Hi, the crate depots we supply still push their piles around by hand: crates on wheeled dollies, up to 1.4 m high with the dolly and up to 500 kg a pile. They want a driverless tug that fetches a dolly, tows it at 1.2 m/s, leaves it where it's needed and charges itself at a floor-standing station. It has to find its way without tape or reflectors. We'd build 40 a year. It runs on 24 V, indoors, on dry concrete that's flat to 10 mm over the vehicle's length. It must turn on the spot with a pile, pass a 2 m high door, and stay under 600 mm wide and 220 kg. People walk behind the pile too, so it must see them there; the standard is ISO 3691-4. Software promises to stop at the charger within 10 mm either way. Somebody will shove whatever sticks up, so allow 100 N. And with the power dead, one person must be able to free the dolly and roll the vehicle away.

The dollies stay as they are: 600 x 400 mm, with the middle 340 mm behind the eye of the hitch. The hitch is a nose plate 92 wide and 8 thick, underside 116 above the floor, with an 18 mm eye 42 from its tip. On it stands a crossbar 180 wide, 55 deep and 40 high; its near face is 24 behind the eye, and its far corners are cut off 20 x 45 degrees. Under the dolly run two rails, 82 apart, from 90 to 124 above the floor, with flared mouths. All of that can sit 8 mm higher or lower. The coupling must hold 1,000 N.

We're a small sheet-metal and welding shop. At this volume there's no dedicated tooling, and our folding press can't close a deep box.

# The design

The dolly has its own wheels, so I tow the pile and don't lift it. Carrying would put 500 kg × 9.81 = 4,900 N into the vehicle and need a lifting frame. Towing needs only a pull. I take the vehicle at 185 kg. Rolling drag at 2 % of 685 kg is 134 N, and gathering speed at 0.28 m/s² takes 192 N more. That makes about 325 N, with 1,000 N as the coupling's rating.

**Taking hold of the dolly**

A rigid tongue backs in under the dolly. It is a folded stainless channel, 50 x 40 x 4, with a tip plate 80 wide that runs between the 82 mm rails and steers the pile. A side force of 325 N at the tip's castor bends the channel by 325 × 0.408 = 133 N m at the first bolt, or 17 MPa.

One hook could both draw and tow, but then its drive would lie in the towing path. I split the jobs. Two latch arms swing round the crossbar, press on its cut corners and draw the nose against a steel stop, which sets the eye under a 16 mm lock pin. Four fixed rollers centre the nose, with 94 mm between them for its 92.

Each latch has a 700 N screw actuator on a 39 mm crank. Its rear pin can give 5 mm against a spring preloaded to 390 N, so the actuator can run on to its end switch after the roller has met the crossbar. At 660 N each outer roller presses with 660 × 23 / 62 = 245 N. Two of them draw the hitch with 2 × 245 × cos 45° = 346 N, against the dolly's 98 N of drag, but fall well short of 1,000 N. So the pin tows.

The pin drops 50 mm into a hole in the 6 mm floor and hangs from a rod end. With the load at z 120, the hole at 103 and the ball at 191, the floor takes 71/88 = 81 % of the pull.

**Grip from a light vehicle**

A steered drive wheel can't turn the train on the spot as simply as two driven wheels can, so I use differential drive. Two castors in front and one under the tongue give a stance that doesn't rock. Drive wheels fixed to that frame would hang free over a dip. Both are therefore on trailing arms, welded to one torsion tube, with about 13 mm of travel each way.

Each spring gives 4.1 N/mm × 73 mm = 299 N. Through the arm that is 299 × 267/155 = 515 N at the wheel, and about 630 N with half the axle's weight. The pivot lies 155 ahead of the axle and only 42 above the floor, so each newton of pull adds 42/155 = 0.27 N of wheel load. A pull of 325 N then needs a friction of only 0.24.

Each motor gives 1.4 N m. Through 25:1 at 94 % that is 33 N m, or 330 N at a 100 mm radius, so the pair has twice what the train needs. At 1.2 m/s the motor turns at 2,865 rpm, against a 3,000 rpm winding. Motor, brake and encoder lie in line with the wheel. The two end caps stand 62 mm apart, with their cable glands on opposite sides of the axis. The 2 N m brake holds 50 N m at the wheel.

On the spot, the wheels' couple can't exceed 0.6 × 630 × 0.422 = 160 N m, and I count on 147. The dolly's 98 N of drag, 0.74 m behind the axle, asks for 73.

**Seeing past the pile**

A low rear scanner would look into the crates. I hang one from a boom at 1,630, tilted 18 degrees, so that its curtain meets the floor about half a metre behind the dolly. A second scanner looks out through a slot round the front corners. A 3D lidar in the deck does the navigation.

The mast is 55 mm square tube, 2 thick, and leans back to shorten the boom. A 100 N push backward at the boom gives about 107 N m at the foot. The foot's screws stand only 21 to 41 mm from its rear edge and would together see about 3.4 kN. A brace near the deck's rear edge brings that down to about 450 N. Its clevis sets 3 mm each way, because both frames are welded.

**Charging, supply and stopping**

Contacts in the floor collect dirt, and a plug needs a robot. Two nickel-plated copper pads on the right flank meet sprung shoes as the vehicle drives past. The shoes are pressed in 12 of their 25 mm, which covers 10 either way sideways. Along the travel, a 24 mm shoe face on a 108 mm pad has 42 either way. Pads and shoes are ramped at 30 degrees, so nothing meets a square end. The plus shoe is live only when the charger senses the vehicle's magnet.

Two 12 V, 75 Ah lead blocks fit the mass limit and stand over the drive axle. The safety controller drops two contactors in series, which cuts all five drives, and closes the brakes. The encoders give it a speed signal separate from the motors' Hall sensors.

Most electrics stand on one upright plate, with the leads tied to two rails in front of it. The latch leads cross the drive bay in a steel conduit above the motors. The mast's leads unplug at three sockets.

**Making forty a year**

Chassis, frames and brackets are S235, laser-cut, folded or sawn, then welded and coated. Tabs and slots locate the pieces that set the coupling and the pivots. The four pivot lugs are reamed in line after welding, and shims take up 2 mm of fork error either way. Covers are 1.5 mm DC01. The rear one is too deep a U for our press, so its left side is welded on. Turned parts cover the motor housings, shafts and pins. The display frame and boom caps are printed in nylon. Motors, reducers, wheels, actuators, scanners and controls are bought.

The axle goes in from below, complete but for its wheels, on slack springs. The wheels follow through arches in the sides, and come off the same way once the skirts are unscrewed. Then come tongue, coupling, electrical plate, upper frame, deck and mast. The batteries slide in from the sides before the covers close.

**Check against the brief**

- 500 kg towed: met; 325 N, against 660 N of drive and, over a 10 mm dip, 0.6 × 2 × 509 = 611 N of grip.
- 24 V: met, with two 12 V blocks in series.
- No tape or reflectors: to be tested; the lidar needs none, but the navigation has to prove itself.
- 1.2 m/s: to be tested, as the winding has only 5 % in hand at 24 V, and a battery sags. Below 24 × 2,865 / 3,000 = 22.9 V it takes a faster winding.
- Width: met, 519 of 600 mm over the charging pads and cover screws.
- Height: met, 1,818 of 2,000 mm.
- Mass: met by adding up the pieces, about 185 of 220 kg for the vehicle. My first budget was 180 kg with the charger, so it needs weighing.
- 1.4 m pile: met; the scanner's lowest edge is at about 1,570.
- People behind the pile: to be tested; the curtain reaches the floor there, but whether the train stops in time is open.
- Floor flat to 10 mm: met for the drive wheels, with 13 mm of travel. Both arms swing as one, so on a twisted floor one front castor can lift. How far, and whether the torsion tube must be softer, has to be worked out.
- Turning on the spot: met at 2 % drag. A dolly that drags more than about 200 N won't turn, so the depots' worst one must be measured.
- Hitch 8 mm up or down: met; rollers, stop and pin all still bear, the guide rollers over 3 mm at the highest.
- 1,000 N coupling: pin and floor are met, at worst with 17,900 / 402 = 45 MPa of bending and 898 / (16 × 6) = 9 MPa in the hole, against at least 235. The rod end's M8 thread sees 284 N × 25 mm / 26.6 mm³ = 267 MPa with the hitch at its highest, so it must be bought with a yield strength above that, and is to be tested.
- 100 N shove: met for strength, under 30 of 235 MPa in the mast with the boom's weight, pushed sideways at the boom's end, even without its brace. It won't tip: 182 N m, against 2 × 630 × 0.211 = 266. Sway of the boom is to be tested.
- Docking: the contacts cover the 10 mm; the stopping accuracy is to be tested.
- ISO 3691-4: to be assessed. The scanners are PL d and the controller PL e. Turning swings the pile sideways, where only plain distance sensors look; a safety-rated guard there is still to be designed.
- Dead power: missed in one case. A key frees the brakes from the battery side of the isolator or from a charging lead, but with a flat battery and no lead the wheels stay locked. Before any vehicle is built, both brakes must get a mechanical hand release, and end caps with room for it, that one person can set from outside and that stays set while the vehicle is pushed. Until it is reset, the contactors must stay open. The model has none of this yet: its brakes still lack the hand release, its end caps the room for it, and its contactors the interlock. Ring pins free latches and lock pin by hand. A pin under spring load needs a screwdriver through its ring; that effort is to be tested.
- No dedicated tooling: met; no made piece is cast, moulded or stamped.

One more hazard stays open. Braking while backing presses the drive wheels down and lifts the chassis, so the vehicle backs only at 0.3 m/s. At 660 N the front castors keep 115 N; whether the closing brakes lift them must be calculated before release.

design.py (build123d, millimetres) builds the pieces and their assembly, and ends with product, the parts list, where each made piece names the folder of its shop programs. Its other words: bodies: what moves as one, the first standing still; joins: how the copies of a body hold; joints: a tree, each at 0 in the pose drawn; stops: copies that meet at the end of a range; loops: pins that close a linkage; couples: gears, screws, belts and cables; followers: pushed along until they touch; rolls: how it runs on the floor; springs: their two ends; cables: drawn only; order: each copy with the way it comes from, and how far; show: about six seconds of the product at work; along: threaded on before the wire is fixed; yearly: how many are made in a year; spec: the ratings, loads, sizes and flows of such a product; drives: what moves each axis; tools: tool points with their payload; unit: two parts of one bought reducer or screw. Part 1 of 6:

FILE: design.py
"""Pile-towing guided vehicle with its charger. x runs forward from the rear face, y to the left, z up from the floor."""

import math
from functools import cache
from math import asin, cos, degrees, radians, sin, tan

from build123d import *


X, Y, Z = Vector(1, 0, 0), Vector(0, 1, 0), Vector(0, 0, 1)
SIDES = (1, -1)  # left, right
CLEAR = {3: 3.4, 4: 4.5, 5: 5.5, 6: 6.6, 8: 9, 10: 10.5}  # clearance holes for screws
PITCH = {3: 0.5, 4: 0.7, 5: 0.8, 6: 1, 8: 1.25}
CLINCH = {4: (5.4, 7.9, 2), 6: (8.7, 11, 4)}  # self-clinching nuts: hole, body, height
RIVET_NUT, RIVET_HEAD = {5: (7, 10, 5.5), 6: (9, 11, 6.5)}, 0.5  # flush rivet nuts: hole, length, thread; the head's depth

# Covers and deck
LENGTH, HALF = 785, 245
COVER_T, COVER_TOP, COVER_LOW, APRON_LOW, APRON_X = 1.5, 714, 278, 165, 28
SEAM_X, SEAM_GAP, COVER_GAP, COVER_HOLE = 467, 1, 1, 7.5
RAIL_TOP, RAIL_W, RAIL_LIP = 750, 35, 16
NOTCH_W, NOTCH_TOP = 42, 256
VENT_W, VENT_H, VENT_PITCH, VENT_COUNT, VENT_Z, REAR_VENT_X, FRONT_VENT_X = 6, 63, 20, 10, 646, 233, 604
DECK_Z, DECK_T = 720, 3
FRAME_Y, FRAME_TOP = HALF - COVER_T - COVER_GAP, DECK_Z - DECK_T
SEAM_SCREW_X, SEAM_SCREW_Z = 12, (312, 484, 656)
REAR_SCREW_Y, REAR_SCREW_Z = 223, 204
RAIL_SCREW_X = (18, 222, 420, 485)
RAIL_POST_H, RAIL_SPIGOT, RAIL_THREAD = RAIL_TOP - COVER_T - DECK_Z, 8, 11

# Chassis weldment
PLATE_T, SIDE_T, SIDE_LOW, SIDE_TOP, END_FLANGE, TOP_FLANGE = 4, 3, 22, 290, 31, 36
SIDE_Y = FRAME_Y - COVER_T  # the welded sides lie behind the skirts
INNER_Y, INNER_X, END_TOP = SIDE_Y - SIDE_T, COVER_T + SIDE_T, 274
FLOOR_Z, FLOOR_T, NOSE_X, NOSE_Y = 100, 6, -35, 140
FLOOR_TOP = FLOOR_Z + FLOOR_T
BAY = (244, 580)  # the drive bay between the bulkheads
BULKHEAD_Z, BULKHEAD_FLANGE, FLANGE_HOLE = (58, 225), 34, 23
DUCT_Y, DUCT_Z, DUCT_W, DUCT_H = 65, 165, 80, 50  # cable windows in the bulkheads
CONDUIT_D, CONDUIT_WALL, CONDUIT_Z, CONDUIT_X = 25, 1.5, 195, (BAY[0] - 2 * PLATE_T, BAY[1] + 2 * PLATE_T)
SKIRT_X, SKIRT_TUCK, SKIRT_SCREWS = (6, 560), 5, [(69, 43), (263, 43)]
SKIRT_SCREWS += [(520, 43), (520, 160)]
ARCH_W, ARCH_TOP, PIVOT_ACCESS = 216, 212, 24  # behind the skirts
SIDE_WINDOW, FLOOR_WINDOW, WINDOW_R = ((45, 215), (122, 258)), ((45, 215), (112, 222)), 20
CRADLE_X, CRADLE_LOW, CRADLE_GAP = 14, 32, (150, 178, 68)
SHELF_Y, SHELF_W = 114, 56
SHELF_HOLES = [(y, z) for y in (-14, 14) for z in (46, 62)]
SCAN_SLOT, SCAN_SLOT_X = (174, 200), 592  # it runs round both front corners and leaves the scanner 239 degrees

# Upper frame
TUBE, TUBE_WALL, TUBE_R, STRIP_T, STRIP_W = 30, 2, 4, 5, 36
TOP_RAIL_X = (2 * COVER_T, LENGTH - 2 * COVER_T)
POST_Y, POST_LOW, POST_TOP = FRAME_Y - TUBE / 2, SIDE_TOP + STRIP_T, FRAME_TOP - TUBE
MID_POST, REAR_MEMBER_W, REAR_MEMBER_T, MEMBER_L = (50, 25), 40, 12, 2 * (FRAME_Y - TUBE)
MEMBER_X = (191, 367, 575, LENGTH - COVER_T - TUBE / 2)
FRAME_BOLTS = [(x, FRAME_Y - STRIP_W / 2) for x in (60, 300, 560, 725)]
MAST_PLATE_T, MAST_PLATE_Y = 6, 160
RAIL_DECK_X, MEMBER_SCREW_Y, PLATE_DECK_SCREW = (34, 250), 190, (261, 145)

# Mast, boom and brace
MAST, MAST_WALL, MAST_R, LEAN, MAST_X = 55, 2, 5, 19.5, 323
FOOT_X, FOOT_Y, FOOT_T = (247, 360), 56, 5
FOOT_TOP = DECK_Z + FOOT_T
FOOT_SCREWS, FOOT_BOLT = [(x, s * 45) for x in (268, 288) for s in SIDES], (270, 0)
BOOM_X, BOOM_Z, PLUG_T = (-733, 70), 1763, 3
MAST_L, MAST_TOP_X = (BOOM_Z - FOOT_TOP) / cos(radians(LEAN)), MAST_X - (BOOM_Z - FOOT_TOP) * tan(radians(LEAN))
MAST_DUCT, MAST_GROMMET, BOOM_DUCT = 38, 30, 25
BOOM_SCREW_X, BOOM_DUCT_X = (-722, 59), (-675, -525, 20)
GUSSET_T, GUSSET_Y, FOOT_GUSSET_H, HEAD_GUSSET = 5, 20, 75, (68, 80)
LUG_T, LUG_X, LUG_Z = 6, 18, (1384, 1478)
BAR, BAR_X, BAR_L, BAR_BOLT_Y, BRACE_WALL, BRACE_R = 28, 26, 384, 172, 2, 3
LEG, LEG_X, LEG_Y, LEG_TOP, SPLAY = 22, 26, 136, 1343, 10
LEG_LOW = DECK_Z + BAR
LEG_L = (LEG_TOP - LEG_LOW) / cos(radians(SPLAY))
HEAD_T, HEAD_Z, HEAD_HALF, WINDOW_Z = 3, (1246, 1442), (63, 29), (1349, 1394, 1407)
CAP_T, CLEVIS_X, CLEVIS_Z, CLEVIS_L, CLEVIS_SLOT = 6, 40, 1397, 32, (8, 16)
CAP_HOLE, STUD_WASHER_T = 14, 4  # the clevis is set 3 each way: along its stud, and with the stud in this hole

# Boom scanner and floor spots. The scanner's own z is its axis, its y points to its plug
SCANNER_AT, SCANNER_TILT = (-606, 0, 1630), 18
SCANNER_W, SCANNER_Y, SCANNER_H, SCANNER_BACK = 106, (-45, 64), 42, 86
SCANNER_TOP_HOLES, SCANNER_BASE_HOLES = [(s * 46, z) for s in SIDES for z in (-14, -40)], [(s * 40, y) for s in SIDES for y in (18, 58)]
SCANNER_PLUG_Z, SCANNER_POCKET = -36, ((-9, 3), (-36, -16), 1)
VISOR_T, VISOR_HALF, VISOR_NOSE, VISOR_FOLD, VISOR_WING = 2, (188, 220), 11, 62, 29
HANGER_T, HANGER_SCREWS = 3, [(-638, 1776), (-638, 1804)]
LAMP_D, LAMP_X, LAMP_Z, LAMP_TILT, LAMP_Y, LAMP_BRACKET_T = 42, (-710, 51), 1717, 45, 22, 2

# On the deck
DISPLAY_AT, DISPLAY, DISPLAY_RIM, SCREEN = (472, 0), (119, 158, 17), 13, (101, 140, 14)
GASKET_T, GASKET_GAP, DISPLAY_DUCT = 3, 2, 32
DISPLAY_SCREWS = [(a * 54.5, b * 74) for a in SIDES for b in SIDES]
BUTTON_X, BUTTON_Y, STOP_X, PANEL_HOLE = 618, (58, 0, -58), 703, 22.3
LIDAR_AT, LIDAR_D, LIDAR_TOP = (624, 150), 47, 754
LIDAR_HOLES, LIDAR_SEAT_Y = [(a * 24, b * 18) for a in SIDES for b in SIDES], (-20, 20)
SOUNDER_AT, SOUNDER_LOOP, ISOLATOR_AT = (105, 23), (15, -14), (137, -104)
ISOLATOR_HOLES, ISOLATOR_STUDS = [(a * 27, b * 27) for a in SIDES for b in SIDES], [(0, 14), (0, -14)]  # studs: battery, load
RISER_X, RISER_Y, RISER = (657, 770), 165, (30, 35)
ARM_TUBE_X, ARM_TUBE, ARM_TUBE_L = 704.5, (25, 30), 43
CORNER_T, CORNER_X, CORNER_TOP = 3, (636, 678, 722), 813
CORNER_Y, RISER_SCREW_X = RISER_Y + RISER[0] / 2, (678, 735)
EYE_X, EYE_Y, EYE_Z, EYE, EYE_LIGHT = 692, 223, 760, (43, 39, 22), (3, 10)  # laser distance sensors
MOUNT_Z, KNOB_X = 797, 687

# Tongue and castors
TONGUE_W, TONGUE_H, TONGUE_T, TONGUE_X, TONGUE_NOSE = 50, 40, 4, (-300, 166), 45
TIP_X, TIP_W, TIP_T = (-405, -227), 80, 6
TONGUE_BOLT_X = (56, 118, 150)
CASTOR_X, CASTOR_D, CASTOR_W, TRAIL = -352, 75, 25, 30
CASTOR_HOLES = [(a * 40, b * 29) for a in SIDES for b in SIDES]
FRONT_CASTOR, FRONT_SCANNER_X = (708, 145), 728

# Coupling. The dolly's hitch may stand 8 higher or lower than it is given here; nothing meets it from above or below within 10. It is made of
# - a nose plate 92 x 8, its underside at z 116, with an eye of 18 that lies HITCH_NOSE behind its tip;
# - on the nose, a crossbar 180 wide, 55 deep and 40 high, whose face lies HITCH_FACE behind the eye and whose rear corners are cut off 20 x 45 degrees;
# - under the dolly, two rails 82 apart from z 90 to 124, with flared mouths, which take the tongue's tip between them.
# The guide rollers centre the nose. The outer latch rollers press on the cut corners and draw it to the stop, from as far as 5 off, which sets the eye under the pin.
# The pin tows, the stop pushes, and the tongue's tip steers against the rails. The latches are sprung and give way to all of these
HITCH_NOSE, HITCH_FACE, HITCH_STOP, STOP_TAB = 42, 24, (8, 60, 26), 24
PIN_X, PIN_D, PIN_Z, PIN_EYE_Z, PIN_DROP = -8, 16, (143, 212), 241, 50  # PIN_Z: tip, top
LATCH_X, LATCH_Y, LATCH_Z, LATCH_T, LATCH_SWING = -19, 124, 128, 6, 129
LATCH_TOP, HUB_L, HUB_D, JOURNAL_D, SOLDER_GAP = LATCH_Z + LATCH_T, 20, 16, 12, 0.15
LATCH_ROLLERS = [(0, 34), (9, 66)]
CRANK, CRANK_BUSH_D, CRANK_BUSH_L = (37, 12), 12, 12
GUIDES = [(x, s * 59) for s in SIDES for x in (-18, 31)]
PROBE_L, PROBE_GAP = 14, 3  # to the crossbar, which a probe finds within 8
PROBE_X, PROBE_Y, PROBE_Z, PROBE_T, PROBE_SCREW_X = PIN_X - HITCH_FACE + PROBE_GAP + PROBE_L, 87, 142, 3, (10, 26)
LATCH_STROKE, RAM_L, RAM_EYE, RAM_NECK, ROD_EYE, ROD_D = 70, 105, 20, 15, 18, 16  # screw actuators: drawn in, their pins lie RAM_L and a stroke apart
# Each rod's eye is screwed in, M10 x 1. It is set at assembly, in half turns, and locked: on a latch ram so that the open arm stands as drawn,
# short of its crank's dead centre; on the lift ram so that the lowered steady stays clear of the hitch stop
ROD_SHANK, ROD_NUT, ROD_SET = 10, (14, 4), 4  # the eye's thread; its lock nut, across and high; how far it is set each way
RELEASE_HOLE, RELEASE_GRIP = 8.2, 30  # each rod is held by a greased ring pin; with the power off, a screwdriver through its ring draws it with 150 N at most
RAM_X, RAM_Y, RAM_Z = LATCH_X + CRANK[0] + RAM_L + LATCH_STROKE, LATCH_Y + CRANK[1], LATCH_TOP + ROD_EYE / 2
# A latch ram's rear pin slides in two slotted cheeks, against a plunger with a spring of 54 N/mm that is preloaded to 390 N. The roller meets the crossbar
# at 122 degrees, and the spring takes the last 2.8 of the stroke, so the ram always runs on to its end switch. At the end of RAM_GIVE it bears 660 N
RAM_GIVE, RAM_PIN_L, CHEEK_T, CHEEK_W, CHEEK_TAB, CHEEK_GAP, CHEEK_SLOT = 5, 30, 4, 36, 16, RAM_EYE + 0.4, 8.3
PLUNGER_X, PLUNGER_HEAD, PLUNGER_D, PLUNGER_TAIL, PLUNGER_THREAD = RAM_X + RAM_EYE / 2 + 0.2, 4, 12, 10, 17
LATCH_SPRING_D, LATCH_SPRING_WIRE, LATCH_SPRING_COILS, LATCH_SPRING_FREE = 19, 3.2, 5, 40
LATCH_SPRING_X = PLUNGER_X + PLUNGER_HEAD
LATCH_SPRING_L = BAY[0] - PLATE_T - LATCH_SPRING_X
CARRIER_X, CARRIER_T, CARRIER_W, CARRIER_EYE, GUIDE_H = 44, 12, 46, 36, 16
STEADY_Z, STEADY_T, STEADY_SCREWS = 184, 4, [(CARRIER_X + CARRIER_T / 2, s * 12) for s in SIDES]
COLUMN_X, COLUMN_W, COLUMN_LEG, COLUMN_TOP = CARRIER_X + CARRIER_T + GUIDE_H, 70, 30, 470
GUIDE_Z, GUIDE_L, GUIDE_HOLES = 216, 130, (-40, 0, 40)
CARRIAGE_HOLES = [(a * 12.5, b * 12.5) for a in SIDES for b in SIDES]  # miniature profile rail, size 15, long carriage
LIFT_Y, LIFT_TOP = 13, PIN_EYE_Z + CARRIER_EYE + RAM_L + PIN_DROP  # its ring pin ends beside the rail
LIFT_X = CARRIER_X - ROD_EYE / 2
RAM_POST = COLUMN_X - LIFT_X - RAM_EYE / 2

# Wheel drives. Their own z runs outward along the axle from the swing arm's inner face
AXLE_X, WHEEL_D, WHEEL_W, WHEEL_Z = 392, 200, 50, 28
# Both arms are welded to one torsion tube, so the body stands on the wheels' whole track when it is pushed sideways. The arms trail from a low pivot:
# each newton of pull puts 0.27 N more on the wheels, and braking does not lift the tongue. The springs, 4.1 N/mm, set 630 N on each wheel, which travels 13 each way.
# Of the 185 kg that the vehicle weighs as drawn, that leaves 320 N on the front castors at rest, 220 N at a pull of 325 N and 115 N at the drives' rated 660 N.
# At a friction of 0.6 the wheels swing the pile with 147 N m; the dolly's drag, 98 N at 740 behind them
AXLE_Z, ARM_Y, ARM_T, ARM_L, ARM_DROP, ARM_NOSE = WHEEL_D / 2, 158, 10, 155, 58, 21
TORSION_D, TORSION_WALL, TORSION_AT, TORSION_Y = 30, 4, (103, -42), ARM_Y + ARM_T + 4  # its place is given from the wheels' axis
BOSS_D, BOSS_L, PIVOT_D, PIVOT_BOLT_D, BUSH_D, PIVOT_LUG_T, LUG_TAB = 28, 54.8, 16, 10, 18, 10, (76, 96)
SLEEVE_L, SLEEVE_FLANGE, SHIM_T = 28.5, 2, 2  # shims fill what the welded fork leaves at each end of the sleeves, 1 to 3
LUG_GAP = 2 * (SLEEVE_L + SLEEVE_FLANGE + SHIM_T)
SEAT_T, SEAT_W, SEAT_L, SPRING_D, SPRING_WIRE, SPRING_COILS, SPRING_L, SPRING_FREE = 8, 48, 36, 44, 4, 10, 104, 177
BUFFER_D, BUMP_H, DROOP_H, DROOP_T, DROOP_SCREW_Y = 30, 40, 15, 8, 16
BUMP_TIP = 22  # the bump buffers are cones: their feet centre the spring, and their tips stay clear of its coils as the arm swings
PIVOT_X, PIVOT_Y, PIVOT_Z = AXLE_X + ARM_L, ARM_Y + ARM_T / 2, AXLE_Z - ARM_DROP
SPRING_X, SPRING_Y, SPRING_Z = BAY[0] + SEAT_L, ARM_Y, AXLE_Z + 6
BUFFER_GAPS, BUFFER_TIPS = (SPRING_Z - SEAT_T - BULKHEAD_Z[0] - DROOP_H, SPRING_L - 2 * BUMP_H), (BUFFER_D, BUMP_TIP)
ARM_DROOP, ARM_BUMP = [round(degrees(asin(gap / (PIVOT_X - SPRING_X + tip / 2))), 1) for gap, tip in zip(BUFFER_GAPS, BUFFER_TIPS)]
RATIO, GEAR_PILOT, GEAR_FLANGE, GEAR_PCD, GEAR_FACE, WHEEL_PCD, WHEEL_WEB = 25, 70, 118, 104, 62, 50, 8
MOTOR_D, MOTOR_L, MOTOR_PCD, STATOR_D, STATOR_Z, STACK, ROTOR_BORE = 102, 60, 93.5, 85, -24, 13, 51
BEARING_D, BEARING_BORE, BEARING_W, BEARING_Z = 32, 15, 9, (-17, -64)  # 6002
SHIELD_T, CAP_BORE, BRAKE_Z, BRAKE_L, BRAKE_PCD, CAP_END, CAP_FLOOR = 8, 79, -74, 32, 66, -127, 5
HOUSING_FLANGE, PILOT_DEPTH, CAP_FLANGE, O_RING_GROOVE, SHAFT_JOURNAL = 20, 4.5, 4, (75.8, 2.65), BEARING_BORE + 0.01
ENCODER_PLATE_T, ENCODER_EAR, ENCODER_HOLES = 4, 3, [(-22, 0), (22, 0)]
ENCODER_Z, MOTOR_GLAND_Z, CAP_GLAND_Y = BRAKE_Z - BRAKE_L - ENCODER_PLATE_T, -46, 27
LEAD_BUSH_L = ENCODER_PLATE_T + 1
RING_BORE, RING_D, RING_Z = 8, 20, (ENCODER_Z - 10, ENCODER_Z - 1)  # the encoder's ring lies against a shoulder
SET_SCREW_Z, SET_FLAT_X, SET_FLAT_W = ENCODER_Z - 6, 3.5, 4  # its set screw bears on a flat
GLAND_SEAT_X, GLAND_SEAT_W = MOTOR_D / 2 - 1.5, 24  # the flat for the M16 gland
WAVE_WASHER_OD, WAVE_WASHER_ID, WAVE_WASHER_T, WAVE_WASHER_HIGH = 31.6, 26.4, 0.4, 1.6  # 3 high when free; 50 N on the rear bearing
SUN_KEY, BRAKE_KEY = (5, 14, 14, 9), (3, 10, 10, -81)  # DIN 6885: width, length, shaft, place

# Batteries and electrics
TRAY_T, TRAY_X, TRAY_Y, TRAY_SCREW_Y, TRAY_WINDOW = 3, (208, 614), 204, 150, (190, 100)
TRAY_TOP = BULKHEAD_Z[1] + TRAY_T
BATTERY, BATTERY_X, STRAP_T, STRAP_SCREW_Y, BATTERY_STOP = (260, 168, 212), 366, 2, 186, (16, 260, 8)
BATTERY_PLAY, FOAM_T, FOAM_GAP, STRAP_W = 1.5, 6, 4, 50
PANEL_X, PANEL_T, PANEL_Y, PANEL_TOP, PANEL_SCREW_Y, PANEL_FOOT_X = MEMBER_X[2] - TUBE / 2, 2, 200, 714, 90, 542
UNITS = {  # width, height, depth, and the places on the electrical plate
    "driver": (90, 120, 40, [(140, 315), (-140, 315)]),
    "contactor": (50, 60, 60, [(42, 290), (-42, 290)]),
    "precharge": (28, 44, 35, [(0, 290)]),
    "fuse": (70, 30, 40, [(42, 368)]),
    "traction": (70, 30, 35, [(-42, 368)]),
    "terminals": (150, 30, 35, [(0, 428)]),
    "charge": (44, 44, 40, [(-68, 484)]),
    "junction": (44, 44, 30, [(68, 484)]),
    "safety": (90, 90, 90, [(140, 455)]),
    "converter": (90, 70, 45, [(-140, 445)]),
    "computer": (120, 100, 55, [(130, 580)]),
    "switch": (70, 40, 30, [(0, 605)]),
    "relay": (40, 50, 20, []),  # it stands in the charger
}
EAR, FAN_T, FAN_AT, FAN_HOLES = 6, 25, (0, 515), [(a * 35.75, b * 35.75) for a in SIDES for b in SIDES]  # 80 mm fan
BOARD, BOARD_AT, BOARD_LIFT = (130, 100, 1.6), (-125, 575), 8
BOARD_HOLE_D, STANDOFF_D, BOARD_HOLES = 3.2, 4.2, [(a * 60, b * 45) for a in SIDES for b in SIDES]
BOARD_PLUGS = {  # the middle of each socket on the board
    "ram supply": (-42, 40), "supply": (36, 0), "bus": (-20, 40), "sounder": (0, 40), "rear lamp": (16, 40), "front lamp": (32, 40), "buttons": (56, 22),
    "left ram": (-43, -40), "right ram": (-21, -40), "lift ram": (1, -40), "left probe": (22, -40), "right probe": (42, -40), "left pile": (56, -22), "right pile": (56, 0),
}
PANEL_DUCT, MAST_SOCKETS = (130, 654, 684), {"boom scanner": (120, 660), "rear lamp": (-145, 660), "front lamp": (-115, 660)}
HARNESS_X, HARNESS_Y, HARNESS_Z, HARNESS_W, HARNESS_T, HARNESS_FOOT, HARNESS_TIE_Z = 715, 85, (255, 660), 20, 3, 21, (347, 400, 517, 586)
LACING_X, LACING_Y, LACING_W, LACING_TIE_X, TIE_W = (130, 540), -30, 30, (150, 310, 420, 525), 32
PAD_X, PAD_Z, PAD, PAD_PITCH, INSULATOR_W, INSULATOR_T, RAMP = 670, 239, (108, 20, 5), 36, 75, 25, 30  # pads, insulator and shoes slope at RAMP at both ends
PAD_SCREW_X, INSULATOR_HOLES, PAD_SLEEVE, MAGNET = 32, [(s * 45, 0) for s in SIDES], (12, 35), (10, 20)
PAD_Y = -SIDE_Y - INSULATOR_T
SOCKET_AT, KEY_AT, SOCKET_PILOT = (-140, 242), (140, 242), 6
FUSE_STUD, FUSE_W, FUSE_LINK_T = (0, 34), 22, 3

# Charger, about the middle of its base
CHARGER_AT, CHARGER, CHARGER_T, BASE_L, BASE_T = (620, -401), (416, 222, 388), 2, 514, 3
ANCHORS = [(s * 243, y) for s in SIDES for y in (-85, 0, 85)]
ANGLE, ANGLE_T, HOOD_LIP, DRAIN = 30, 4, 12, (46, 4, 30)
HOOD_SCREWS, SHELF_SCREW_Z = [(s * 94, z) for s in SIDES for z in (17, 193, 369)], 121
FACE_SCREWS, BATTEN_SCREWS, CLEAT_SCREW_Z = [(s * 191, z) for s in SIDES for z in (31, 149, 321)], [(s * 153, 369) for s in SIDES], 31
BUMPER, TOP_SCREW = (30, 49, 4), (0, -86)
SUPPLY, SUPPLY_Y, SUPPLY_Z = (260, 120, 80), -16, 140
HEAD_AT, HEAD, HEAD_WINDOW, SHOE_W, SHOE_FLAT, SHOE_H = (PAD_X - CHARGER_AT[0], PAD_Z), (176, 84, 50), (144, 62), 18, 24, 33
HEAD_HOLES, INLET_AT, EARTH_AT, RELAY_AT = [(a * 80, b * 32) for a in SIDES for b in SIDES], (-40, 60), (160, 20), (-170, -16)
EARTH_STUD_Y, EARTH_STUD_Z, CHARGER_VENT_Z = 75, 260, (65, 330)
EARTH_BAR, EARTH_BAR_AT = (12, 116, 8), (186, -16)
EARTH_WAYS, EARTH_BAR_HOLES = [(0, 14 * (k - 2.5)) for k in range(6)], [(0, s * 50) for s in SIDES]  # back, mains, supply, hood, face, base
EARTH_LUG_T, LOCK_WASHER_T = 1, 0.9


# Features. Each works on the part that is being built. A feature along "x" is sketched in (y, z), along "y" in (x, z), along "z" in (x, y).

CUT = Mode.SUBTRACT


def push(sketch, axis, span, mode=Mode.ADD):
    """Extrudes a sketch from one end of span to the other."""
    plane, way = {"x": (Plane.YZ, X), "y": (Plane.XZ, Y), "z": (Plane.XY, Z)}[axis]
    extrude(Pos(way * min(span)) * plane.location * sketch, max(span) - min(span), dir=way, mode=mode)


def outline(corners):
    """A polygon; a third number rounds that corner."""
    with BuildSketch() as shape:
        Polygon(*[c[:2] for c in corners], align=None)
        for u, v, r in [c for c in corners if len(c) > 2 and c[2]]:
            fillet(shape.vertices().sort_by_distance((u, v, 0))[0], r)
    return shape.sketch


def plate(axis, span, corners, mode=Mode.ADD):
    push(outline(corners), axis, span, mode)


def pad(axis, span, u, v, r=0, mode=Mode.ADD):
    plate(axis, span, [(u[0], v[0], r), (u[1], v[0], r), (u[1], v[1], r), (u[0], v[1], r)], mode)


def block(x, y, z, mode=Mode.ADD):
    pad("z", z, x, y, mode=mode)


def rounds(axis, span, d, places=((0, 0),), mode=Mode.ADD):
    with BuildSketch() as circles:
        with Locations(*places):
            Circle(d / 2)
    push(circles.sketch, axis, span, mode)


def holes(axis, span, d, places=((0, 0),)):
    rounds(axis, span, d, places, CUT)


def sunk_holes(top, t, d, places):
    """Clearance holes along z, countersunk for ISO 10642 heads."""
    holes("z", (top - t, top), CLEAR[d], places)
    with Locations(*[(u, v, top) for u, v in places]):
        Cone(d / 2, 1.12 * d, 0.62 * d, align=(Align.CENTER, Align.CENTER, Align.MAX), mode=CUT)


def tapped(z, depth, d, places=((0, 0),)):
    """Blind tapped holes along z from the face at z, with their tap drill's run-out; a negative depth goes down."""
    way, pitch = depth / abs(depth), PITCH[d]
    holes("z", (z, z + depth), d, places)
    holes("z", (z, z + depth + way * 3 * pitch), d - pitch, places)


def rivet_holes(d, places):
    """Holes for flush rivet nuts through a tube's wall; each place's z points out of it."""
    r, under = RIVET_NUT[d][0] / 2, (Align.CENTER, Align.CENTER, Align.MAX)
    with Locations(*places):
        Cylinder(r, 2 * TUBE_WALL, align=under, mode=CUT)
        Cone(r, r + RIVET_HEAD, RIVET_HEAD, align=under, mode=CUT)


def hexagon(span, across, mode=Mode.ADD):
    with BuildSketch() as shape:
        RegularPolygon(across / 2, 6, major_radius=False)
    push(shape.sketch, "z", span, mode)


def ramped(width, t, top):
    """A bar along x that lies on z = 0, with a face of length top and a ramp down from each end of it."""
    foot = top / 2 + t / tan(radians(RAMP))
    plate("y", about(width), [(-foot, 0), (foot, 0), (top / 2, t), (-top / 2, t)])


def turned(profile, mode=Mode.ADD):
    """Revolves corners (diameter, z) about z."""
    revolve(Plane.XZ.location * outline([(c[0] / 2, *c[1:]) for c in profile]), Axis.Z, mode=mode)


def bent(axis, span, line, t, r=None):
    """Sheet of thickness t that lies to the left of the line, bent at each corner to the inside radius r."""
    r, points = r or t, [Vector(*p) for p in line]
    ways = [(b - a).normalized() for a, b in zip(points, points[1:])]
    near, far = [], []
    for point, before, after in zip(points, [ways[0], *ways], [*ways, ways[-1]]):
        turn = before.cross(after).Z
        other = point + Z.cross(before + after) * (t / (1 + before.dot(after)))
        radii = (0, 0) if abs(turn) < 1e-9 else (r + t, r) if turn > 0 else (r, r + t)
        near.append((point.X, point.Y, radii[0]))
        far.append((other.X, other.Y, radii[1]))
    plate(axis, span, near + far[::-1])


def tube(axis, span, w, h, wall, r):
    with BuildSketch() as section:
        RectangleRounded(w, h, r)
        RectangleRounded(w - 2 * wall, h - 2 * wall, r - wall, mode=CUT)
    push(section.sketch, axis, span)


def mitre(length, angle):
    """Cuts a tube along z to its length, with parallel ends that slope by angle along x."""
    normal = (sin(radians(angle)), 0, cos(radians(angle)))
    split(bisect_by=Plane((0, 0, 0), z_dir=normal), keep=Keep.TOP)
    split(bisect_by=Plane((0, 0, length), z_dir=normal), keep=Keep.BOTTOM)


def about(size, middle=0):
    return (middle - size / 2, middle + size / 2)


def circle_of(d, count, first=0):
    return [(d / 2 * cos(radians(first + k * 360 / count)), d / 2 * sin(radians(first + k * 360 / count))) for k in range(count)]


def moved(places, u, v):
    return [(a + u, b + v) for a, b in places]


def both(places):
    """The places on the left, then their mirror images on the right."""
    return [(x, s * y) for s in SIDES for x, y in places]


def seat(at, way, x=None):
    """A place whose z points along way."""
    return Location(Plane(at, x or (Y if abs(Vector(way).X) > 0.9 else X), way))


def up(points, z):
    return [Pos(x, y, z) for x, y in points]


def down(points, z):
    return [seat((x, y, z), -Z) for x, y in points]


def flanks(points, y, way=1):
    """Places (x, z) on the left and the right at y; they face outward, or inward if way is -1."""
    return [seat((x, s * y, z), s * way * Y) for s in SIDES for x, z in points]


def facing(way, depth, points):
    """Places that face along x or y, at that depth."""
    return [seat((depth, u, z) if way.X else (u, depth, z), way) for u, z in points]


def mast_back(z):
    """x of the mast's rear face at height z."""
    return MAST_X - MAST / 2 / cos(radians(LEAN)) - (z - FOOT_TOP) * tan(radians(LEAN))


def scanner_point(y, z):
    """(x, z) on the vehicle of a point in the boom scanner's middle plane."""
    a = radians(SCANNER_TILT)
    return (SCANNER_AT[0] + y * sin(a) - z * cos(a), SCANNER_AT[2] + y * cos(a) + z * sin(a))


# Standard parts

SCREW_HEADS = {  # diameter, height, key
    "button": {3: (5.7, 1.65, 2), 4: (7.6, 2.2, 2.5), 5: (9.5, 2.75, 3), 6: (10.5, 3.3, 4), 8: (14, 4.4, 5)},  # ISO 7380
    "cap": {3: (5.5, 3, 2.5), 4: (7, 4, 3), 5: (8.5, 5, 4), 6: (10, 6, 5), 8: (13, 8, 6), 10: (16, 10, 8)},  # ISO 4762
    "sunk": {3: (6.72, 1.86, 2), 6: (13.44, 3.72, 4)},  # ISO 10642
    "pan": {2.9: (5.5, 2.4, 2), 4.8: (9.1, 4, 3)},  # ISO 7049
}


@cache
def make_screw(kind, d, length):
    head, high, key = SCREW_HEADS[kind][d]
    crown = {
        "cap": [(d, 0), (head, 0), (head, 0.9 * high), (0.9 * head, high), (0, high)],
        "sunk": [(d, -high), (head, 0), (0, 0)],
    }.get(kind, [(d, 0), (head, 0), (head, 0.4 * high, 0.3 * high), (0.5 * head, high), (0, high)])
    top = crown[-1][1]
    with BuildPart() as screw:
        turned([(0, -length), (0.8 * d, -length), (d, 0.1 * d - length), *crown])
        hexagon((top - 0.55 * high, top), key, CUT)
    return screw.part


@cache
def make_hexagon_bolt(d, length, across, high):
    with BuildPart() as bolt:
        hexagon((0, high), across)
        rounds("z", (-length, 0), d)
    return bolt.part


@cache
def make_set_screw(d, length, key):
    with BuildPart() as screw:  # ISO 4026
        turned([(0, -length), (0.76 * d, -length), (d, 0.12 * d - length), (d, 0), (0, 0)])
        hexagon((-0.65 * d, 0), key, CUT)
    return screw.part


@cache
def make_shoulder_screw(d, length, thread, thread_l, head, high, key):
    with BuildPart() as screw:  # ISO 7379
        turned([(0, high), (head - 1, high), (head, high - 0.5), (head, 0), (d - 0.04, 0), (d - 0.04, -length), (thread, -length), (thread, -length - thread_l), (0, -length - thread_l)])
        hexagon((0.4 * high, high), key, CUT)
    return screw.part


@cache
def make_ring_pin(grip):
    with BuildPart() as pin:  # a detent pin of 8: its sprung ball stands out just past the grip, and its ring lies flat
        turned([(0, -grip - 8.5), (6, -grip - 8.5), (8, -grip - 7.5), (8, 0), (12, 0), (12, 2), (0, 2)])
        pad("y", about(4), about(7), (2, 10), 1)
        with Locations((3, 0, -grip - 1.2)):
            Sphere(1.6)
        with Locations((11.6, 0, 7)):
            Torus(11.6, 0.9)
    return pin.part


@cache
def make_nut(d, across, high, collar=0):
    with BuildPart() as nut:
        hexagon((0, high), across)
        if collar:
            rounds("z", (high, collar), 0.9 * across)
        holes("z", (0, max(high, collar)), d)
    return nut.part


@cache
def make_clinch_nut(d):
    hole, body, high = CLINCH[d]
    with BuildPart() as nut:
        turned([(d, -0.9), (hole, -0.9), (hole, 0), (body, 0), (body, high), (d, high)])
    return nut.part


@cache
def make_rivet_nut(d):
    (hole, long, thread), neck = RIVET_NUT[d], 1.2 * d
    with BuildPart() as nut:  # the fold of its neck behind the wall is left off
        turned([(d, -long), (hole - 0.8, -long), (hole, 0.4 - long), (hole, -RIVET_HEAD), (hole + 2 * RIVET_HEAD, 0), (neck, 0), (neck, thread - long), (d, thread - long)])
    return nut.part


@cache
def make_weld_stud():
    with BuildPart() as stud:  # ISO 13918 PT M4 x 12
        turned([(0, 0), (5.5, 0), (5.5, 1), (3.5, 1), (3.5, 2), (4, 2), (4, 11.6), (3.2, 12), (0, 12)])
    return stud.part


@cache
def make_lock_washer():
    with BuildPart() as washer:  # DIN 127 B, M4, pressed flat
        rounds("z", (0, LOCK_WASHER_T), 7.6)
        holes("z", (0, LOCK_WASHER_T), 4.1)
        block((0, 4), about(0.3), (0, LOCK_WASHER_T), CUT)
    return washer.part


def wave_washer_helper(radius):
    turns = [math.radians(10 * i) for i in range(36)]
    wave = (WAVE_WASHER_HIGH - WAVE_WASHER_T) / 2
    return Edge.make_spline([(radius * math.cos(a), radius * math.sin(a), wave + wave * math.cos(3 * a)) for a in turns], periodic=True)


def make_wave_washer_washer():
    with BuildPart() as washer:
        sheet = Face.make_surface_from_curves(wave_washer_helper(WAVE_WASHER_ID / 2), wave_washer_helper(WAVE_WASHER_OD / 2))  # the waved underside
        extrude(sheet, amount=WAVE_WASHER_T, dir=(0, 0, 1))
    return washer.part


@cache
def make_ring(bore, d, high):
    """Washers, bearing rings and other plain rings."""
    with BuildPart() as ring:
        rounds("z", (0, high), d)
        holes("z", (0, high), bore)
    return ring.part


@cache
def make_tube_plug(w, h, wall, r, deep):
    w_in, h_in = w - 2 * wall, h - 2 * wall
    with BuildPart() as plug:
        pad("z", (0, PLUG_T), about(w), about(h), r)
        fillet(plug.edges().group_by(Axis.Z)[-1], 2)
        pad("z", (-deep, 0), about(w_in - 2), about(h_in - 2), 1)
        for k in range(3):  # ribs, 0.5 oversize when free and drawn as the tube presses them
            pad("z", (3 * k - deep, 3 * k + 1.5 - deep), about(w_in + 0.06), about(h_in + 0.06), r - wall + 0.5)
        pad("z", (-deep, 0), about(w_in - 5), about(h_in - 5), 1, CUT)
    return plug.part


@cache
def make_gland(d):
    across, neck, cap, high, bore = {12: (15, 12, 16.8, 22, 7), 16: (19, 15.2, 21.3, 25, 10)}[d]
    with BuildPart() as gland:  # M12 and M16 x 1.5
        rounds("z", (-8, 0), d)
        hexagon((0, 3.5), across)
        turned([(0, 3.5), (neck, 3.5), (neck, 5.5), (cap, 5.5), (cap, high, 3), (0, high)])
        holes("z", (-8, high), bore)
    return gland.part


@cache
def make_grommet(hole, t):
    with BuildPart() as grommet:
        turned([(hole - 3, -t - 1.5), (hole + 4, -t - 1.5), (hole + 4, -t), (hole, -t), (hole, 0), (hole + 4, 0), (hole + 4, 1.5), (hole - 3, 1.5)])
    return grommet.part


@cache
def make_edge_trim(w, h, r, t):
    """Rubber channel round a window in a sheet that lies from x = 0 to t."""
    with BuildPart() as trim:
        pad("x", (0, t), about(w), about(h), r)
        for lip in ((-1.5, 0), (t, t + 1.5)):
            pad("x", lip, about(w + 4), about(h + 4), r + 2)
        pad("x", (-1.5, t + 1.5), about(w - 3), about(h - 3), r - 1.5, CUT)
    return trim.part


@cache
def make_cable_tie(bar, deep):
    """A tie along z, drawn tight round a flat bar, whose back lies on x = 0, and the leads in front of it."""
    def loop(t):
        left = [(t, bar / 2 + t, t), (t - HARNESS_T, bar / 2 + t), (t - HARNESS_T - 1, TIE_W / 2 + t), (-deep - t, TIE_W / 2 + t, 1 + t)]
        return left + [(x, -y, *r) for x, y, *r in left[::-1]]

    with BuildPart() as tie:
        plate("z", about(4.8), loop(1.3))
        plate("z", about(4.8), loop(0), CUT)
        block((-18, -10), (TIE_W / 2 + 1, TIE_W / 2 + 5.6), about(7.9))
    return tie.part


# Covers and deck


def vents(axis, span, middle, z=VENT_Z):
    with BuildSketch() as slots:
        with Locations((middle, z)):
            with GridLocations(VENT_PITCH, 0, VENT_COUNT, 1):
                SlotOverall(VENT_H, VENT_W, rotation=90)
    push(slots.sketch, axis, span, CUT)


def cover_side(s, span, vent_x, screw_x):
    """One side of a cover: its raised edge, folded in over the deck, its vents and its screw holes."""
    line, wall = [(s * HALF, COVER_TOP), (s * HALF, RAIL_TOP), (s * (HALF - RAIL_W), RAIL_TOP), (s * (HALF - RAIL_W), RAIL_TOP - RAIL_LIP)], (0, s * HALF)
    bent("x", span, line[::s], COVER_T)
    vents("y", wall, vent_x)
    holes("y", wall, COVER_HOLE, [(screw_x, z) for z in SEAM_SCREW_Z])
    holes("z", (RAIL_TOP - COVER_T, RAIL_TOP), COVER_HOLE, [(x, s * POST_Y) for x in RAIL_SCREW_X if span[0] < x < span[1]])


REAR_SPAN, FRONT_SPAN = (3 * COVER_T, SEAM_X - SEAM_GAP / 2), (SEAM_X + SEAM_GAP / 2, LENGTH - 3 * COVER_T)


@cache
def make_rear_cover():
    end = REAR_SPAN[1]
    with BuildPart() as cover:
        bent("z", (APRON_LOW, COVER_TOP), [(APRON_X, HALF), (0, HALF), (0, -HALF), (end, -HALF)], COVER_T)
        cover_side(-1, REAR_SPAN, REAR_VENT_X, SEAM_X - SEAM_SCREW_X)
        pad("y", (-HALF, 0), (APRON_X, end + 10), (0, COVER_LOW), 2, CUT)
        pad("x", (0, COVER_T), about(NOTCH_W), (0, NOTCH_TOP), 2, CUT)
        vents("x", (0, COVER_T), 0)
        holes("x", (0, COVER_T), COVER_HOLE, [(s * REAR_SCREW_Y, REAR_SCREW_Z) for s in SIDES])
    return cover.part


@cache
def make_rear_cover_side():
    with BuildPart() as side:  # so deep a U meets the brake's ram, so its left side is welded on and ground flush
        block((APRON_X, REAR_SPAN[1]), (HALF - COVER_T, HALF), (COVER_LOW, COVER_TOP))
        cover_side(1, REAR_SPAN, REAR_VENT_X, SEAM_X - SEAM_SCREW_X)
    return side.part


@cache
def make_front_cover():
    end = FRONT_SPAN[0]
    with BuildPart() as cover:
        bent("z", (COVER_LOW, COVER_TOP), [(end, -HALF), (LENGTH, -HALF), (LENGTH, HALF), (end, HALF)], COVER_T)
        for s in SIDES:
            cover_side(s, FRONT_SPAN, FRONT_VENT_X, SEAM_X + SEAM_SCREW_X)
        vents("x", (LENGTH - COVER_T, LENGTH), 0)
        holes("x", (LENGTH - COVER_T, LENGTH), COVER_HOLE, [(s * POST_Y, SEAM_SCREW_Z[0]) for s in SIDES])
    return cover.part


RAIL_SCREWS = both([(x, POST_Y) for x in RAIL_SCREW_X])
DECK_NUTS = [(MEMBER_X[0], 0), *[p for x in RAIL_DECK_X for p in both([(x, POST_Y)])], *[p for x in MEMBER_X[1:] for p in both([(x, MEMBER_SCREW_Y)])]]
DECK_SCREWS = DECK_NUTS + both([PLATE_DECK_SCREW])
BAR_BOLTS = both([(BAR_X, BAR_BOLT_Y)])
RISER_SCREWS = both([(x, RISER_Y) for x in RISER_SCREW_X])
PANEL_CONTROLS = [*[(BUTTON_X, y) for y in BUTTON_Y], (STOP_X, 0), SOUNDER_AT]


@cache
def make_deck():
    through = (0, DECK_T)
    with BuildPart() as deck:
        pad("z", through, (0, LENGTH), about(2 * FRAME_Y), 2)
        holes("z", through, COVER_HOLE, DECK_SCREWS + FOOT_SCREWS)
        holes("z", through, CLEAR[6], RISER_SCREWS)
        holes("z", through, RAIL_SPIGOT + 0.4, RAIL_SCREWS)
        holes("z", through, CLEAR[8], [FOOT_BOLT, *BAR_BOLTS])
        holes("z", through, PANEL_HOLE, PANEL_CONTROLS)
        holes("z", through, LIDAR_D + 2, [LIDAR_AT])
        holes("z", through, MAST_DUCT, [(MAST_X, 0)])
        holes("z", through, DISPLAY_DUCT, [DISPLAY_AT])
        holes("z", through, 51, [ISOLATOR_AT])
        holes("z", through, CLEAR[4], moved(ISOLATOR_HOLES, *ISOLATOR_AT))
        holes("z", through, CLEAR[3], moved(DISPLAY_SCREWS, *DISPLAY_AT))
        holes("z", through, 20, both([(ARM_TUBE_X, RISER_Y)]))  # sensor cables
    return deck.part


@cache
def make_rail_post():
    with BuildPart() as post:  # carries a cover's raised edge
        turned([(0, -2.5), (RAIL_SPIGOT - 1, -2.5), (RAIL_SPIGOT, -2), (RAIL_SPIGOT, 0), (13, 0), (13, RAIL_POST_H - 0.5), (12, RAIL_POST_H), (0, RAIL_POST_H)])
        tapped(RAIL_POST_H, -RAIL_THREAD, 6)
    return post.part


# Controls on the deck


@cache
def make_display_frame():
    long, wide, high = DISPLAY
    with BuildPart() as frame:
        pad("z", (0, high), about(long), about(wide), 3)
        chamfer(frame.edges().group_by(Axis.Z)[-1], 1)
        pad("z", (0, high), about(long - 2 * DISPLAY_RIM), about(wide - 2 * DISPLAY_RIM), 2, CUT)
        pad("z", (0, SCREEN[2]), about(SCREEN[0] + 0.8), about(SCREEN[1] + 0.8), 3.4, CUT)
        holes("z", (0, 10), 2.3, DISPLAY_SCREWS)
    return frame.part


@cache
def make_display():
    with BuildPart() as display:
        pad("z", (GASKET_GAP, SCREEN[2]), about(SCREEN[0]), about(SCREEN[1]), 3)
        pad("z", (-14, GASKET_GAP), about(22), about(14), 2)  # keyed socket
    return display.part


@cache
def make_display_gasket():
    with BuildPart() as gasket:  # squeezed by a third between the deck and the display
        pad("z", (0, GASKET_T), about(SCREEN[0] - 2), about(SCREEN[1] - 2), 3)
        pad("z", (0, GASKET_T), about(SCREEN[0] - 14), about(SCREEN[1] - 14), 3, CUT)
    return gasket.part


@cache
def make_button_body():
    with BuildPart() as body:
        turned([(0, -40), (20, -40), (20, -16), (22, -16), (22, 0), (34, 0), (33, 1.5), (27, 3), (22, 3), (22, 0.5), (0, 0.5)])
    return body.part


@cache
def make_button_lens():
    with BuildPart() as lens:
        turned([(0, 0.5), (22, 0.5), (22, 3.5, 1), (0, 3.5)])
    return lens.part


@cache
def make_stop_body():
    with BuildPart() as body:
        turned([(0, -47), (21, -47), (21, -16), (22, -16), (22, 0), (59, 0), (59, 7, 2), (0, 7)])
    return body.part


@cache
def make_stop_collar():
    with BuildPart() as collar:
        turned([(0, 7), (55, 7), (53, 19), (44, 29, 2), (0, 29)])
    return collar.part

@cache
def make_stop_head():
    with BuildPart() as head:
        turned([(0, 29), (34, 29), (34, 38, 3), (0, 38)])
    return head.part


@cache
def make_sounder():
    with BuildPart() as sounder:
        rounds("z", (0, 3), 16, [SOUNDER_LOOP])  # the tether loop of its cap
        holes("z", (0, 3), 10, [SOUNDER_LOOP])
        turned([(0, -30), (20, -30), (20, -16), (22, -16), (22, 0), (32, 0), (32, 5, 2), (0, 5)])
        holes("z", (2, 5), 3, circle_of(16, 6))
    return sounder.part


@cache
def make_isolator():
    with BuildPart() as switch:
        pad("z", (0, 6), about(70), about(70), 5)
        turned([(0, -45), (50, -45), (50, 6), (46, 6), (44, 20), (0, 20)])
        plate("x", about(18), [(-36, 14, 2), (36, 14, 2), (36, 34, 4), (-36, 34, 4)])
        plate("x", about(6), [(-30, 7), (30, 7), (30, 34), (10, 37, 10), (-10, 37, 10), (-30, 34)])  # the knob's rib
        turned([(0, 20), (28, 20), (26, 34, 2), (0, 34)])
        rounds("z", (-60, -45), 10, ISOLATOR_STUDS)
        holes("z", (0, 5.5), 4, ISOLATOR_HOLES)
    return switch.part


@cache
def make_isolator_boot():
    with BuildPart() as boot:  # like the other boots, it is 3 % under size where it grips
        turned([(0, -66), (54, -66, 3), (54, -33), (48.5, -33), (48.5, -45), (50, -45), (50, -64), (0, -64)])
        for _, y in ISOLATOR_STUDS:
            pad("z", (-66, -64), about(20), about(9, y), 4, CUT)
    return boot.part


@cache
def make_lidar():
    top = LIDAR_TOP - POST_TOP
    with BuildPart() as lidar:
        pad("z", (0, 28), about(65), about(65), 6)
        turned([(0, 28), (LIDAR_D, 28), (LIDAR_D, top, 21), (0, top)])
        rounds("x", (32, 44), 14, [(0, 14)])  # M12 socket
        holes("z", (0, 7), 3, LIDAR_HOLES)
    return lidar.part


# Corner brackets with the sensors that look back along the pile


@cache
def make_riser():
    with BuildPart() as riser:
        tube("x", RISER_X, *RISER, TUBE_WALL, TUBE_R)
        rivet_holes(6, down([(x, 0) for x in RISER_SCREW_X], -RISER[1] / 2))
        holes("z", (-RISER[1] / 2, 0), 12, [(ARM_TUBE_X, 0)])
        holes("z", (0, RISER[1] / 2), 18, [(ARM_TUBE_X, 0)])
    return riser.part


@cache
def make_riser_arm():
    with BuildPart() as arm:
        tube("y", (-ARM_TUBE_L, 0), *ARM_TUBE, BRACE_WALL, BRACE_R)
        holes("z", (-ARM_TUBE[1] / 2, 0), 18, [(0, -RISER[0] / 2)])
    return arm.part


@cache
def make_corner_plate(s):
    back, shoulder, front = CORNER_X
    low, wall = RAIL_TOP + 4, front - 3 * CORNER_T
    with BuildPart() as corner:
        plate("y", (0, CORNER_T), [(back, DECK_Z + 1), (wall, DECK_Z + 1), (wall, CORNER_TOP), (shoulder, CORNER_TOP, 5), (back, low, 5)])
        bent("z", (low, CORNER_TOP), [(wall, 0), (front, 0), (front, FRAME_Y - CORNER_Y)], CORNER_T)
        holes("y", (0, CORNER_T), 12, [(ARM_TUBE_X, EYE_Z + EYE[2] / 2)])
        holes("x", (front - CORNER_T, front), CLEAR[5], [(EYE_Y - CORNER_Y, MOUNT_Z)])
        if s < 0:
            mirror(about=Plane.XZ, mode=Mode.REPLACE)
    return corner.part


MOUNT_L, MOUNT_LOW = 42, MOUNT_Z - EYE_Z - EYE[2] - CORNER_T
EYE_SCREWS = [(-15, -15), (-15, 15)]
SHELF_SCREWS = [(-6, 0), (10, 0)]


@cache
def make_eye_mount():
    """A ball-joint mount; its origin lies on its foot."""
    shift = EYE_X - CORNER_X[2] + CORNER_T
    with BuildPart() as mount:
        rounds("x", (-12, 0), 20)
        pad("x", (-MOUNT_L, -12), about(22), (-MOUNT_LOW, 10), 6)
        block((-MOUNT_L, -12), about(16), (-MOUNT_LOW, 0))
        holes("x", (-9, 0), 5)
        holes("y", about(22), 4, [(KNOB_X - CORNER_X[2] + CORNER_T, 2)])
        holes("z", (-MOUNT_LOW, -MOUNT_LOW + 7), 3, moved(SHELF_SCREWS, shift, 0))
    return mount.part


@cache
def make_mount_knob():
    with BuildPart() as knob:
        turned([(0, -8), (4, -8), (4, 0), (12, 0), (12, 9, 2), (0, 9)])
    return knob.part


@cache
def make_eye_shelf():
    with BuildPart() as shelf:
        pad("z", (0, CORNER_T), about(EYE[0]), about(EYE[1] + 2), 2)
        holes("z", (0, CORNER_T), CLEAR[3], EYE_SCREWS)
        sunk_holes(CORNER_T, CORNER_T, 3, SHELF_SCREWS)  # in the face that the sensor lies on
    return shelf.part


@cache
def make_eye():
    long, wide, high = EYE
    with BuildPart() as eye:
        pad("z", (0, high), about(long), about(wide), 2)
        pad("x", (-long / 2, 1 - long / 2), about(wide - 5), (3, high - 3), 1, CUT)
        holes("z", (high - 7, high), 3, EYE_SCREWS)
        for s in SIDES:  # a side panel within its frame
            pad("y", (s * (wide / 2 - 0.5), s * wide / 2), about(long - 8), (2.5, high - 2.5), 1, CUT)
    return eye.part


@cache
def make_eye_window():
    long, wide, high = EYE
    with BuildPart() as window:
        pad("x", (-long / 2, 1 - long / 2), about(wide - 5), (3, high - 3), 1)
    return window.part


@cache
def make_eye_light():
    with BuildPart() as light:
        turned([(0, 0), (5, 0), (5, 1.5, 1), (0, 1.5)])
    return light.part


# Mast, boom and brace


@cache
def make_mast():
    with BuildPart() as mast:
        tube("z", (-MAST, MAST_L + MAST), MAST, MAST, MAST_WALL, MAST_R)
        mitre(MAST_L, LEAN)
    return mast.part


@cache
def make_boom():
    low = (-MAST / 2, 0)
    with BuildPart() as boom:
        tube("x", BOOM_X, MAST, MAST, MAST_WALL, MAST_R)
        holes("z", low, BOOM_DUCT, [(MAST_TOP_X, 0)])
        holes("z", low, 12, [(x, 0) for x in BOOM_DUCT_X])
        rivet_holes(6, down([(x, 0) for x in LAMP_X], -MAST / 2))
        rivet_holes(5, flanks(moved(HANGER_SCREWS, 0, -BOOM_Z - MAST / 2), MAST / 2))
        holes("y", about(MAST), CLEAR[5], [(x, 0) for x in BOOM_SCREW_X])
    return boom.part


@cache
def make_boom_cap():
    bore, screw = MAST - 2 * MAST_WALL, BOOM_X[1] - BOOM_SCREW_X[1]
    with BuildPart() as cap:
        pad("z", (0, PLUG_T), about(MAST), about(MAST), MAST_R)
        fillet(cap.edges().group_by(Axis.Z)[-1], 2)
        pad("z", (-10, 0), about(bore - 0.8), about(bore - 0.8), MAST_R - MAST_WALL)
        chamfer(cap.edges().group_by(Axis.Z)[0], 0.8)
        pad("z", (-10, 0), about(bore - 7), about(bore - 7), 2, CUT)
        plate("x", about(bore - 0.8), [(-6, 0), (-6, -screw - 6, 5), (6, -screw - 6, 5), (6, 0)])  # the rib that both screws cut into
        holes("x", about(bore), 3.8, [(0, -screw)])
    return cap.part


@cache
def make_mast_foot():
    with BuildPart() as foot:
        pad("z", (0, FOOT_T), FOOT_X, about(2 * FOOT_Y), 6)
        holes("z", (0, FOOT_T), CLEAR[6], FOOT_SCREWS)
        holes("z", (0, FOOT_T), CLEAR[8], [FOOT_BOLT])
        holes("z", (0, FOOT_T), MAST_DUCT, [(MAST_X, 0)])
    return foot.part


@cache
def make_foot_gusset():
    top = FOOT_TOP + FOOT_GUSSET_H
    with BuildPart() as gusset:
        plate("y", about(GUSSET_T), [(FOOT_X[0] + 3, FOOT_TOP), (mast_back(FOOT_TOP), FOOT_TOP), (mast_back(top), top), (FOOT_X[0] + 10, top, 3)])
    return gusset.part


@cache
def make_head_gusset():
    reach, drop = HEAD_GUSSET
    x = mast_back(BOOM_Z)
    with BuildPart() as gusset:
        plate("y", about(GUSSET_T), [(x - reach, BOOM_Z), (x - reach, BOOM_Z - 3), (mast_back(BOOM_Z - drop) - 3, BOOM_Z - drop), (mast_back(BOOM_Z - drop), BOOM_Z - drop), (x, BOOM_Z)])
    return gusset.part


@cache
def make_mast_lug():
    low, top = LUG_Z
    with BuildPart() as lug:
        plate("y", about(LUG_T), [(LUG_X, low, 5), (mast_back(low), low), (mast_back(top), top), (LUG_X, top, 4)])
        holes("y", about(LUG_T), 8.4, [(CLEVIS_X, CLEVIS_Z)])
    return lug.part


@cache
def make_crossbar():
    with BuildPart() as bar:
        tube("y", about(BAR_L), BAR, BAR, BRACE_WALL, BRACE_R)
        holes("z", about(BAR), CLEAR[8], both([(0, BAR_BOLT_Y)]))
        holes("z", (0, BAR / 2), 4, both([(0, LEG_Y)]))  # vents for the legs
    return bar.part


@cache
def make_brace_leg():
    with BuildPart() as leg:
        tube("z", (-LEG, LEG_L + LEG), LEG, LEG, BRACE_WALL, BRACE_R)
        mitre(LEG_L, SPLAY)
    return leg.part


@cache
def make_brace_head():
    (low, top), (wide, narrow), (sill, eaves, ridge) = HEAD_Z, HEAD_HALF, WINDOW_Z
    with BuildPart() as head:
        plate("x", (0, HEAD_T), [(-wide, low, 3), (wide, low, 3), (narrow, top, 2), (-narrow, top, 2)])
        plate("x", (0, HEAD_T), [(-24, sill - CAP_T, 3), (24, sill - CAP_T, 3), (17, eaves, 5), (0, ridge, 8), (-17, eaves, 5)], CUT)
    return head.part


@cache
def make_brace_cap():
    with BuildPart() as cap:
        plate("z", (0, CAP_T), [(LEG_X - LEG / 2, -43), (LEG_X + LEG / 2 + 3, -43, 3), (CLEVIS_X + 15, -13, 5), (CLEVIS_X + 15, 13, 5), (LEG_X + LEG / 2 + 3, 43, 3), (LEG_X - LEG / 2, 43)])
        holes("z", (0, CAP_T), CAP_HOLE, [(CLEVIS_X, 0)])
    return cap.part


@cache
def make_clevis():
    wide, deep = CLEVIS_SLOT
    with BuildPart() as clevis:  # DIN 71752 G8 x 16
        rounds("z", (0, 10), 14)
        plate("y", about(16), [(-8, 10), (8, 10), (8, CLEVIS_L + 10, 6), (-8, CLEVIS_L + 10, 6)])
        block(about(16), about(wide), (CLEVIS_L - deep, CLEVIS_L + 10), CUT)
        holes("z", (0, CLEVIS_L - deep), 8)
        holes("y", about(16), 8.05, [(0, CLEVIS_L)])
    return clevis.part
